**Hand-over note: lever iris diaphragm for inspection optics**

I have just visited a builder of inspection microscopes and small camera rigs. They need a lever-operated iris diaphragm, a round light stop that the user sets by finger. They want 5,000 a year for a middle-priced range.

**Light**
- At least 20 mm clear when open and 2 mm or less when stopped down, without steps. It needn't shut fully.
- At a 10 mm opening, no corner more than 3% outside the largest circle that fits in it.
- No light past the opening at any setting.

**Their holder (fixed)**
- It takes a plain 37 mm cylinder, pushed in by hand against a shoulder with a 30 mm clear bore. One side screw clamps it lightly.
- There is 8 mm of depth from the shoulder.
- The holder's wall is open to the front over 110° of arc, starting 3 mm above the shoulder. The lever comes out there.
- It rides on a light focusing stage: 12 g at most.

**Hand**
- The lever stands at least 6 mm out of the 37 mm body and stays within 30 mm of the axis.
- 1 mm of finger travel changes the opening by 1 mm at most.
- It moves with 2 N or less and stays where it is left, any way up.
- People will shove it against its end stops. It must take 20 N there.

**Surroundings**
- Indoors, 0 to 60 °C. The outside is wiped with ethanol. No oil near the optics.

**Maker**
- A small precision metalware shop. It uses stock cutters and drills and won't have specials ground. Assembly is by hand at a bench, with tweezers.

## Design

## What a 37 mm seat leaves for the blades

The body ends at a radius of 18.5 mm and the light needs at least 10 mm. Wall, drive and parked blades share the band between. I set the light bore at 23 mm and the body at 7 mm thick, which leaves 1 mm of the holder's depth.

Three load cases matter:
- **Setting:** a fingertip, 2 N at most.
- **Holding:** the lever's own weight, about 0.06 N mm about the axis.
- **Abuse:** 20 N on the lever against a stop. I take it 2 mm below the tip, 24.1 mm from the axis.

## Choices that shape the iris

| Question | Chosen | Rejected, and why |
|---|---|---|
| Number of blades | 12: corners 2.0% out at a 10 mm opening | 8 gives 4.5%. 10 gives 2.8%, which leaves 0.01 mm for play. |
| Where the blades' moving pins slide | Radial slots in a turning ring | Slots in the fixed floor would leave a land of 0.25 mm beside the light bore. |
| What keeps the ring in | Snap ring in a groove | The wall is 0.9 mm thick, less than an M1.2 screw. A threaded ring would hold, but the friction would need another spring. |
| What holds the setting | The same snap ring, bowed | At wide openings the blades' own friction is estimated at under 0.1 N at the lever. |
| Lever | Screwed in last, through a slot in the wall | In one piece with the ring, it needs a slot open to the front, which cuts the lip and groove over some 98°. |
| Body metal | Aluminium: 1,870 mm³ × 2.7 = 5 g | Brass: 16 g for the housing alone. |

## How twelve arcs make a small hole

Each blade is a flat arc with a pin at each end, both 14.25 mm from the axis and 140° apart when the arc is centred. One pin turns in a floor hole. The other slides in a slot of the drive ring.

The inner edge has a radius of 11.6 mm, so an open blade hides behind the 11.5 mm bore. A stroke of 92° swings the blade 47°, from 2.3° outside the centred position to 44.7° inside it. The arc's centre is then 2 × 14.25 × sin 22.35° = 10.84 mm off the axis. The opening is 2 × (11.6 − 10.84) = 1.5 mm.

The opening changes by at most 16.1 mm per radian of lever. The finger moves 24.1 mm per radian, so that is 0.67 mm per mm. The first 4.7° from the open stop change nothing.

The moving pin starts 14.6 mm from the axis, comes in to 12.5 mm and goes out to 15.1 mm. Its outer side then reaches 15.8 mm, and the slot ends at 16 mm.

## Six layers in 0.75 mm

Each blade lies on the next five, all the way round, so the stack is about six deep. At 0.05 mm a blade, that is 0.3 mm. Blades of 0.1 mm would take 0.6 mm and be eight times as stiff, with only 0.15 mm left in which to bend round each other.

A rivet head on such a blade would catch its neighbours. Each pin therefore stands on a dimple 0.06 mm high, and its 0.05 mm head lies in the hollow, 0.01 mm below the sliding face.

The pins are 1.1 mm long. With the drive ring lifted as far as it goes, the gap is 0.75 + 0.27 = 1.02 mm, so no pin can drop out.

## Friction from the snap ring

The snap ring is 0.38 mm thick and has 0.27 mm of headroom. Its even bow touches the drive ring in the middle; its back and ends bear under the lip. I estimate 1.3 N. With a friction coefficient of 0.25 on two faces, the drag is 1.3 × 0.25 × (16.8 + 17.3) = 11 N mm, or 0.5 N at the finger.

This force depends on a small gap: 0.1 mm more or less headroom gives roughly 1 to 3 N.

## The lever's root

Against a stop, the slot's end carries 20 × 24.1 / 18.5 = 26 N, 1 mm outside the lever's shoulder. The moment at the shoulder is 20 × 6.6 − 26 × 1 = 106 N mm. The M1.6 thread alone would see 106 / 0.202 = 525 MPa, too much for brass. The shoulder must therefore seat on a flat and take about half. That leaves an estimated 240 to 300 MPa in the thread, little below yield.

The drive ring's rim is 1.44 mm wide, which gives the thread 0.9 mm, or 2.6 turns.

## Pieces and how they are made

| Piece (count) | Material | Process | What it asks of the shape |
|---|---|---|---|
| Housing (1) | Aluminium 6061-T6, black anodised | Turned from bar; holes drilled, slot milled | Bore, ledge, floor and groove from one side. A 1.3 mm groove suits two plunges of a stock 0.8 mm blade. |
| Drive ring (1) | Aluminium 6061-T6, black anodised | Turned; slots milled, lever hole tapped | 0.12 mm of play in the bore before anodising, 0.1 mm after. |
| Blade (12) | Stainless spring steel 301, blackened | Stamped from strip | Rounded corners, no burr. Both dimples and holes come from one station, which fixes the pin distance. |
| Pin (24) | Brass C260, blackened | Cold headed, then riveted | One pin serves both ends. 120,000 a year justify the tool. |
| Snap ring (1) | Spring steel, phosphated | Stamped, bowed over a mandrel | Plain C, no plier holes. |
| Lever (1) | Brass C260 | Cold headed, thread rolled | Rolling brings the thread to 0.35 mm from the shoulder. |

No piece is bought in; only the thread locker is.

## Putting 40 pieces together

1. Rivet a pin to each end of every blade, on opposite faces.
2. With the housing open side up, lay the blades in clockwise, fully open. The last five slide in under the lifted ends of the first five.
3. Lower the drive ring, its tapped hole at the open end of the wall slot, and rock it until all twelve pins drop in.
4. Squeeze the snap ring and let it spring into its groove. Never force it over the lip: the wall beside the groove is only 0.5 mm thick.
5. Screw in the lever with removable thread locker until it seats.
6. Run it from stop to stop.

Weaving the blades is the slow, skilled step, and the price of a round hole.

## Check against the brief

| Target | Verdict |
|---|---|
| 20 mm or more open, 2 mm or less stopped down, stepless | Met: 23 and 1.5 mm |
| Corners within 3% at 10 mm | 2.0% by geometry; to be tested with pin play: the 0.05 mm left equals one pin's play to a side, so holes and slots may have to be closer |
| No stray light | Met: at the smallest opening the blades still lie about two deep at the bore's edge, and the pivot holes are blind |
| 37 mm seat, 8 mm depth | Depth met: 7 mm. Fit not shown: 37 mm before anodising, without a tolerance; the buyer must give the bore's limits |
| Lever within 110°, from 3 mm up | Met: 98° with its width, from 3.4 mm |
| 12 g | Met: 9 g |
| Lever 6 mm out, within 30 mm | Met: 7.6 and 26.1 mm |
| 1 mm per mm of travel | Met: 0.67 at most |
| 2 N or less | To be tested: estimated 0.5 N, rising to 1 N as the blades bow near the smallest opening, or 1.6 N if the headroom is 0.1 mm short |
| Stays put any way up | Met on the estimate for the lever's weight: 11 N mm against 0.06. Not shown for the push of the bowed blades, to be worked out at the smallest opening |
| 20 N at the stops | To be tested: small margin, and only with the shoulder seated; first work out the shoulder's share, or choose a stronger metal |
| 0 to 60 °C, ethanol wipe | To be tested; it runs without oil |
| Light clamping by a side screw | To be tested: a tight screw can bind the ring, which has 0.05 mm of play a side; ask where and how hard it presses |
| Stock cutters and drills | Met: 1.55 and 1.65 mm drills; 1.5 and 2 mm cutters for the 1.55 and 2.4 mm slots |
| Middle price | Not costed: weaving and tools must be priced before release |

One more trade-off remains, and one hazard stays open. The slots' 0.1 mm of play gives up to half a degree of lost motion, and the pivot holes add some. Nothing keeps out dust or liquid, so oil or a wet wipe on the blades will make them stick. Either the blades get a cover, or the buyer confirms that wiping can keep clear of them.

design.py (build123d, millimetres) builds the pieces and their assembly, and ends with product, the parts list, where each made piece names the folder of its shop programs. Its other words: bodies: what moves as one, the first standing still; joins: how the copies of a body hold; joints: a tree, each at 0 in the pose drawn; holds_by: the pair that keeps a setting, or hand, or load; lifted: off the floor for this move; flexible: thin and springy; stops: copies that meet at the end of a range; loops: pins that close a linkage; order: each copy with the way it comes from, and how far; show: about six seconds of the product at work; stands: false if it is held, hung or bolted down; set: formed after fitting; along: threaded on before the wire is fixed; bends: pressed aside as the other moves; yearly: how many are made in a year; spec: the ratings, loads, sizes and flows of such a product.

FILE: design.py
"""Lever iris diaphragm: twelve blades, 37 x 7 mm, opening 1.5 to 23 mm."""
from math import asin, degrees, radians, sin, tan

from build123d import *


# Housing: heights run from its back
OUTER_D, THICK, LIGHT_D = 37, 7, 23
FLOOR, BORE_D = 2.3, 35.2
BACK_CHAMFER, LIGHT_CHAMFER, LIP_CHAMFER = 0.4, 0.3, 0.15
LEDGE_D, LEDGE_Z = 34.4, 3.05  # the blades' room, and the drive ring's seat
GROOVE_D, GROOVE_Z, GROOVE_W = 36, 5.35, 1.3  # it opens into the lever's slot, so that no thin land stands between them
HOLE_D, HOLE_DEPTH = 1.55, 1.2  # blind pivot holes
LEAD_IN, SPOT_ANGLE = 0.15, 118  # round the pivot holes and under the drive slots, to catch the pins and clear the dimples
WINDOW_W, STROKE = 2.4, 92  # the lever's slot; its ends are the stops

# Blades: the inner edge is an arc that lies just behind the light bore when they are open
BLADES = 12
PITCH = 360 / BLADES
BLADE_T = 0.05
EDGE_R = LIGHT_D / 2 + 0.1
BLADE_R = 16.3
BLADE_END, TIP_R = 2, 1
HEEL_R = 3  # clears the wall at the smallest opening
PIVOT_R, SPAN = 14.25, 140  # circle of both pins, and the angle between them
CHORD = 2 * PIVOT_R * sin(radians(SPAN / 2))
DIMPLE_D, DIMPLE_H = 1.6, 0.06  # under each pin; its hollow sinks the rivet's head below the face on which the next blades slide
# The blades are made flat and woven: each climbs over its neighbours, from the floor to the drive ring.
LEAN = 1.3  # they bend round each other and bow near the smallest opening; drawn flat, so they overlap by up to their thickness
PIVOT_Z = (FLOOR + LEDGE_Z - BLADE_T - CHORD * sin(radians(LEAN))) / 2

# Pin: one shouldered rivet serves as pivot pin and as drive pin
PIN_D, PIN_CHAMFER = HOLE_D - 0.1, 0.1
PIN_L = 1.1  # longer than the blades' room is high, even with the drive ring lifted, so it can't drop out of its hole or slot
STUB_D, HEAD_H = 1.1, 0.05  # as riveted: the stub fills the blade's hole, and the countersunk head its dimple

# Drive ring: heights run from its back
RING_D = BORE_D - 0.12  # 0.1 of play once both are anodised
RING_H, RING_CHAMFER = 2.95, 0.1
RING_BORE, PLATE_T, RIM_FILLET = 24, 0.7, 0.2
RIM_D, SLOT_END = 32.2, 16
SLOT_W = HOLE_D
SEAT, RELIEF_D, RELIEF_L = 17.5, 1.65, 0.5  # a flat for the lever's shoulder, and room for its neck and run-out
TAP_DEPTH = 4.8  # the tap runs on through the rim and grazes the plate; its marks are drawn as a plain groove

# Snap ring: also the friction spring. It is bowed in one even curve, which flattens without arching against the groove,
# and presses the drive ring onto the ledge with 1.3 N (1 to 3 N with 0.1 more or less headroom).
# That gives 11 N mm of drag, against 0.06 N mm from the lever's weight.
SNAP_D, SNAP_T, SNAP_GAP = 32, 0.38, 22
SNAP_OUTER = GROOVE_D + 0.3  # drawn at its free diameter: it presses outward in its groove
SNAP_Z = LEDGE_Z + RING_H
HEADROOM = GROOVE_Z + GROOVE_W - SNAP_Z - SNAP_T
BOW_L, BOW_FREE = 24, 6  # the bow's length, and how many degrees further it is bent when free (0.9 high)
BOW_R = BOW_L * (2 * SNAP_OUTER - BOW_L) / 8 / HEADROOM  # as it sits: its middle on the drive ring, its ends and its back under the lip
BOW = degrees(BOW_L / BOW_R)

# Lever, M1.6 x 0.35: screwed in until its shoulder seats, and kept there by a removable thread locker.
LEVER_D, LEVER_L, DOME_H, LEVER_Z = 2, 8.6, 0.5, 4.4
DOME_R = (DOME_H + LEVER_D ** 2 / 4 / DOME_H) / 2
THREAD_D, THREAD_PITCH, THREAD_L, THREAD_CHAMFER = 1.6, 0.35, 2.6, 0.2
NECK_D, RUN_OUT, NECK_FILLET = THREAD_D - 0.65 * THREAD_PITCH, THREAD_PITCH, 0.1  # the blank of the rolled thread
REACH = SEAT + LEVER_L

# Setting: angles run anticlockwise, seen from the snap ring's side
LAG = 136  # from a pivot hole to its blade's slot, with the lever at the open stop
FIRST_PIVOT = PITCH / 2 - LAG - STROKE / 2  # from the middle of the lever's slot
WINDOW_END = STROKE / 2 - degrees((WINDOW_W - LEVER_D) / OUTER_D)  # the centre of each round end, which the lever touches at its stop
SETTING = 31  # from the open stop: a 16 mm opening
LEVER_AT, GAP_AT = 225, 233  # the lever, and the snap ring's gap


def swing(setting):
    """The angle by which a blade has swung in from the light bore."""
    lag = LAG + setting
    return lag + degrees(asin(PIVOT_R * sin(radians(lag)) / CHORD)) - 90 - SPAN / 2


def opening(setting):
    """The clear diameter between the blades."""
    return min(LIGHT_D, 2 * EDGE_R - 4 * PIVOT_R * sin(radians(swing(setting) / 2)))


def make_housing():
    with BuildPart() as housing:
        with BuildSketch(Plane.XZ) as section:
            Polygon((LIGHT_D / 2, 0), (OUTER_D / 2, 0), (OUTER_D / 2, THICK), (BORE_D / 2, THICK),
                    (BORE_D / 2, LEDGE_Z), (LEDGE_D / 2, LEDGE_Z), (LEDGE_D / 2, FLOOR), (LIGHT_D / 2, FLOOR), align=None)
            chamfer(section.vertices().group_by(Axis.Y)[-1], LIP_CHAMFER)
            inner, outer = section.vertices().group_by(Axis.Y)[0].sort_by(Axis.X)
            chamfer(inner, LIGHT_CHAMFER)
            chamfer(section.vertices().sort_by_distance(outer)[0], BACK_CHAMFER)
        revolve(axis=Axis.Z)
        with BuildSketch(Plane.XY.offset(GROOVE_Z)):
            Circle(GROOVE_D / 2)
        extrude(amount=GROOVE_W, mode=Mode.SUBTRACT)
        with Locations((0, 0, FLOOR)), PolarLocations(PIVOT_R, BLADES, FIRST_PIVOT):
            CounterSinkHole(HOLE_D / 2, HOLE_D / 2 + LEAD_IN, HOLE_DEPTH, SPOT_ANGLE)
        # Lever slot, about +X, with round ends
        with BuildSketch(Plane.XZ.rotated((0, 0, -WINDOW_END))):
            with Locations((OUTER_D / 2, LEVER_Z)):
                Rectangle(OUTER_D - LEDGE_D, WINDOW_W)
        revolve(axis=Axis.Z, revolution_arc=2 * WINDOW_END, mode=Mode.SUBTRACT)
        with Locations((0, 0, LEVER_Z)), PolarLocations(OUTER_D / 2, 2, -WINDOW_END, 2 * WINDOW_END, endpoint=True):
            Cylinder(WINDOW_W / 2, OUTER_D - LEDGE_D, rotation=(0, 90, 0), mode=Mode.SUBTRACT)
    return housing.part


def make_drive_ring():
    with BuildPart() as ring:
        with BuildSketch(Plane.XZ) as section:
            Polygon((RING_BORE / 2, 0), (RING_D / 2, 0), (RING_D / 2, RING_H), (RIM_D / 2, RING_H),
                    (RIM_D / 2, PLATE_T), (RING_BORE / 2, PLATE_T), align=None)
            foot, top = section.vertices().group_by(Axis.X)[1].sort_by(Axis.Y)
            chamfer([top, *section.vertices().group_by(Axis.X)[-1]], RING_CHAMFER)
            fillet(section.vertices().sort_by_distance(foot)[0], RIM_FILLET)
        revolve(axis=Axis.Z)
        # Radial slots, open to the bore, with a lead-in on the blades' side
        with BuildSketch():
            with PolarLocations(RING_BORE / 2, BLADES, PITCH / 2):
                SlotOverall(2 * SLOT_END - RING_BORE, SLOT_W)
        extrude(amount=RING_H, mode=Mode.SUBTRACT)
        with BuildSketch():
            with PolarLocations(RING_BORE / 2, BLADES, PITCH / 2):
                SlotOverall(2 * (SLOT_END + LEAD_IN) - RING_BORE, SLOT_W + 2 * LEAD_IN)
        extrude(amount=LEAD_IN, taper=45, mode=Mode.SUBTRACT)
        # The lever's seat and thread, midway between two slots
        split(bisect_by=Plane.YZ.offset(SEAT), keep=Keep.BOTTOM)
        with Locations(Plane.YZ.offset(SEAT)), Locations((0, LEVER_Z - LEDGE_Z)):
            CounterBoreHole(THREAD_D / 2, RELIEF_D / 2, RELIEF_L, TAP_DEPTH)
    return ring.part


def blade_outline():
    """An arc about the origin, the same at both ends."""
    apex = -BLADE_END / sin(radians(SPAN / 2))  # where the lines of its two ends meet
    spread = (OUTER_D - apex) * tan(radians(SPAN / 2))
    with BuildSketch() as outline:
        Circle(BLADE_R)
        Circle(EDGE_R, mode=Mode.SUBTRACT)
        Polygon((apex, 0), (OUTER_D, -spread), (OUTER_D, spread), align=None, mode=Mode.INTERSECT)
        fillet(outline.vertices().group_by(Axis.X)[0], TIP_R)
        fillet(outline.vertices().group_by(lambda v: abs(v.Y))[-1], HEEL_R)
    return outline.sketch


def make_blade():
    """The pivot pin's dimple stands on its back, toward -Y, and the drive pin's on its front: it fits either way up."""
    pivot, drive = PolarLocations(PIVOT_R, 2, -SPAN / 2, SPAN, endpoint=True)
    on_face = (Align.CENTER, Align.CENTER, Align.MIN)
    with BuildPart() as blade:
        extrude(blade_outline(), amount=BLADE_T)
        with Locations(pivot * Rot(X=180), drive * Pos(0, 0, BLADE_T)):
            Cone(DIMPLE_D / 2 + DIMPLE_H, DIMPLE_D / 2, DIMPLE_H, align=on_face)
            with Locations((0, 0, -BLADE_T)):
                Cone(DIMPLE_D / 2 + DIMPLE_H, DIMPLE_D / 2, DIMPLE_H, align=on_face, mode=Mode.SUBTRACT)
            Hole(STUB_D / 2)
    return blade.part


def make_pin():
    """As set: it stands on its shoulder at z = 0, with the blade and the countersunk head below."""
    with BuildPart() as pin:
        with BuildSketch():
            Circle(PIN_D / 2)
        extrude(amount=PIN_L)
        chamfer(pin.edges().sort_by(Axis.Z)[-1], PIN_CHAMFER)
        with BuildSketch():
            Circle(STUB_D / 2)
        extrude(amount=-BLADE_T)
        with Locations((0, 0, -BLADE_T - HEAD_H / 2)):
            Cone(DIMPLE_D / 2 + HEAD_H, DIMPLE_D / 2, HEAD_H)
    return pin.part


def snap_outline():
    """A C with its gap toward +X."""
    with BuildSketch() as outline:
        Circle(SNAP_OUTER / 2)
        Circle(SNAP_D / 2, mode=Mode.SUBTRACT)
        spread = OUTER_D * tan(radians(SNAP_GAP / 2))
        Polygon((0, 0), (OUTER_D, -spread), (OUTER_D, spread), align=None, mode=Mode.SUBTRACT)
    return outline.sketch


def make_snap_ring():
    """As it sits: its back lies on the XY plane, and it curves up toward the gap."""
    with BuildPart() as snap:
        with BuildSketch(Plane.XZ):
            with BuildLine():
                FilletPolyline((-OUTER_D, SNAP_T / 2), (0, SNAP_T / 2), (OUTER_D, SNAP_T / 2 + OUTER_D * tan(radians(BOW))),
                               radius=BOW_R + SNAP_T / 2)
            trace(line_width=SNAP_T)
        extrude(amount=OUTER_D, both=True)
        extrude(snap_outline(), amount=THICK, both=True, mode=Mode.INTERSECT)
    return snap.part


def make_lever():
    """Its shoulder lies at z = 0, with the thread below and the domed tip above."""
    with BuildPart() as lever:
        with BuildSketch(Plane.XZ) as section:
            with BuildLine():
                Polyline((0, LEVER_L), (0, -THREAD_L), (THREAD_D / 2, -THREAD_L), (THREAD_D / 2, -RUN_OUT), (NECK_D / 2, -RUN_OUT),
                         (NECK_D / 2, 0), (LEVER_D / 2, 0), (LEVER_D / 2, LEVER_L - DOME_H))
                RadiusArc((0, LEVER_L), (LEVER_D / 2, LEVER_L - DOME_H), DOME_R)
            make_face()
            chamfer(section.vertices().sort_by_distance((THREAD_D / 2, -THREAD_L))[0], THREAD_CHAMFER)
            fillet(section.vertices().sort_by_distance((NECK_D / 2, 0))[0], NECK_FILLET)
        revolve(axis=Axis.Z)
    return lever.part


AXIS = [0, -1, 0]
AXIS_Z = DOME_R - (REACH - DOME_R) * sin(radians(LEVER_AT))
upright = Pos(0, 0, AXIS_Z) * Rot(X=90)
housing_at = upright * Rot(Z=LEVER_AT - SETTING + STROKE / 2)
ring_at = upright * Rot(Z=LEVER_AT) * Pos(0, 0, LEDGE_Z)
lever_at = upright * Rot(Z=LEVER_AT) * Pos(SEAT, 0, LEVER_Z) * Rot(Y=90)
snap_at = upright * Rot(Z=GAP_AT) * Pos(0, 0, SNAP_Z - BOW_L ** 2 / 8 / BOW_R) * Rot(Y=BOW / 2)
from_pivot = Pos(-Vector(PIVOT_R, 0).rotate(Axis.Z, -SPAN / 2))
pivots = [housing_at * Rot(Z=FIRST_PIVOT + k * PITCH) * Pos(PIVOT_R, 0, PIVOT_Z)
          * Rot(Z=SPAN / 2 + swing(SETTING)) * Rot(X=LEAN) for k in range(BLADES)]
drives = [place * Pos(0, CHORD, BLADE_T) for place in pivots]

if __name__ == "__main__":
    blade, pin = make_blade(), make_pin()
    assembly = Compound(children=[
        housing_at * make_housing(),  # Housing-1
        *[place * from_pivot * blade for place in pivots],  # Blade
        *[place * Rot(X=180) * Pos(0, 0, DIMPLE_H) * pin for place in pivots],  # Pivot pin
        *[place * Pos(0, 0, DIMPLE_H) * pin for place in drives],  # Drive pin
        ring_at * make_drive_ring(),  # Drive ring-1
        snap_at * make_snap_ring(),  # Snap ring-1
        lever_at * make_lever(),  # Lever-1
    ])

NUMBERS = range(1, BLADES + 1)
LEAF = ("Blade", "Pivot pin", "Drive pin")
OPEN, SHUT = -SETTING, STROKE - SETTING
CENTRE = ring_at.position
GRIP = (lever_at * Pos(0, -LEVER_D / 2, LEVER_L - 2)).position
RUBS = ["Snap ring-1", ["Drive ring-1", "Snap ring-1"], ["Drive ring-1", "Housing-1"], "woven blades rubbing on each other"]
DRAG = [[OPEN, 0.5], [0, 0.55], [30, 0.6], [50, 0.8], [SHUT, 1]]  # newtons at the grip
TUCKED = 5  # a blade lies on the next five anticlockwise


def lay(n, place):
    """Blade n is riveted aside and laid on blade n + 1. The last five slide in under the lifted ends of the first five."""
    steps = [{"put": [f"Blade-{n}"]}, {"put": [f"Pivot pin-{n}"], "from": -place.z_axis.direction, "travel": 1},
             {"put": [f"Drive pin-{n}"], "from": place.z_axis.direction, "travel": 1}]
    way = {"from": AXIS, "travel": 10}
    if n <= TUCKED:
        way = {"path": [Vector(AXIS) * THICK, (place * Rot(X=-LEAN)).x_axis.direction * OUTER_D],
               "aside": {f"{piece}-{k}": Vector(AXIS) * 2 * THICK for k in NUMBERS[n - TUCKED - 1:] for piece in LEAF}}
    return [{"group": f"leaf {n}", "steps": steps}, {"put": [f"@leaf {n}"], **way}]


product = {
    "name": f"Lever iris diaphragm, {opening(STROKE):.1f} to {opening(0):.0f} mm",
    "yearly": 5000,
    "pieces": {
        "Housing": {"folder": "housing", "material": "aluminium 6061-T6", "finish": "#303032 anodised"},
        "Blade": {"folder": "blade", "material": "stainless spring steel 301", "finish": "blackened steel", "flexible": True},
        "Pivot pin": {"folder": "pin", "material": "brass C260", "finish": "#4a3a38 blackened", "set": True},
        "Drive pin": {"folder": "pin", "material": "brass C260", "finish": "#4a3a38 blackened", "set": True},
        "Drive ring": {"folder": "drive_ring", "material": "aluminium 6061-T6", "finish": "#303032 anodised",
                       "threads": [{"male": False, "d": THREAD_D, "pitch": THREAD_PITCH,
                                    "from": [SEAT - RELIEF_L, 0, LEVER_Z - LEDGE_Z], "to": [RIM_D / 2, 0, LEVER_Z - LEDGE_Z]}]},
        "Snap ring": {"folder": "snap_ring", "material": "spring steel", "finish": "#77777b phosphated", "flexible": True},
        "Lever": {"folder": "lever", "material": "brass C260", "finish": "brass",
                  "threads": [{"male": True, "d": THREAD_D, "pitch": THREAD_PITCH, "from": [0, 0, -RUN_OUT], "to": [0, 0, -THREAD_L]}]},
    },
    "bodies": {
        "frame": ["Housing-1", "Snap ring-1"],
        "ring": ["Drive ring-1", "Lever-1"],
        **{f"blade {n}": [f"{piece}-{n}" for piece in LEAF] for n in NUMBERS},
    },
    "joins": [["Snap ring-1", "Housing-1", "snap"], ["Lever-1", "Drive ring-1", "glue"],  # the thread locker
              *[[f"{pin}-{n}", f"Blade-{n}", "stake"] for n in NUMBERS for pin in ("Pivot pin", "Drive pin")]],
    "joints": [
        {"name": "lever", "type": "hinge", "on": "frame", "moves": "ring", "at": CENTRE, "axis": AXIS, "range": [OPEN, SHUT],
         "holds_by": ["Snap ring-1", "Drive ring-1"], "lifted": True},
        *[{"name": f"swing {n}", "type": "hinge", "on": "frame", "moves": f"blade {n}", "at": place.position, "axis": AXIS}
          for n, place in zip(NUMBERS, pivots)],
    ],
    "loops": [{"type": "slot", "between": ["ring", f"blade {n}"], "at": place.position, "axis": AXIS,
               "along": (ring_at * Rot(Z=(n - 0.5) * PITCH)).x_axis.direction} for n, place in zip(NUMBERS, drives)],
    "stops": [{"joint": "lever", "at": end, "between": ["Lever-1", "Housing-1"]} for end in (OPEN, SHUT)],
    "order": [
        {"put": ["Housing-1"]},
        *[step for n in reversed(NUMBERS) for step in lay(n, pivots[n - 1])],
        {"put": ["Drive ring-1"], "from": AXIS, "travel": 10},  # its tapped hole at the open end of the lever's slot
        {"put": ["Snap ring-1"], "from": AXIS, "travel": 5},  # hollow side out; 5 N on its ends closes it enough to pass the lip
        {"put": ["Lever-1"], "from": lever_at.z_axis.direction, "travel": 6},
    ],
    "bends": [[f"Blade-{n}", f"Blade-{n % BLADES + 1}"] for n in NUMBERS],  # each also bears on those further round
    "show": [{"move": {"lever": OPEN}, "seconds": 1.5}, {"move": {"lever": SHUT}, "seconds": 3}, {"move": {"lever": 0}, "seconds": 1.5}],
    "stands": False,  # it is held by its outside
    "spec": {
        "size": [None, THICK, None], "grams": 9,
        "wetted": [], "meets": ["ethanol"], "range_c": [0, 60],
        "loads": [{"joint": "lever", "newtons": 20}],
        "acts": [{"act": act, "joint": "lever", "from": curve[0][0], "to": curve[-1][0], "grip": "Lever-1", "at": GRIP, "hold": "Housing-1",
                  "by": RUBS, "curve": curve, "source": "worked for the snap ring; the rise as the blades bow is an estimate"}
                 for act, curve in (("stop down", DRAG), ("open up", DRAG[::-1]))],
    },
}
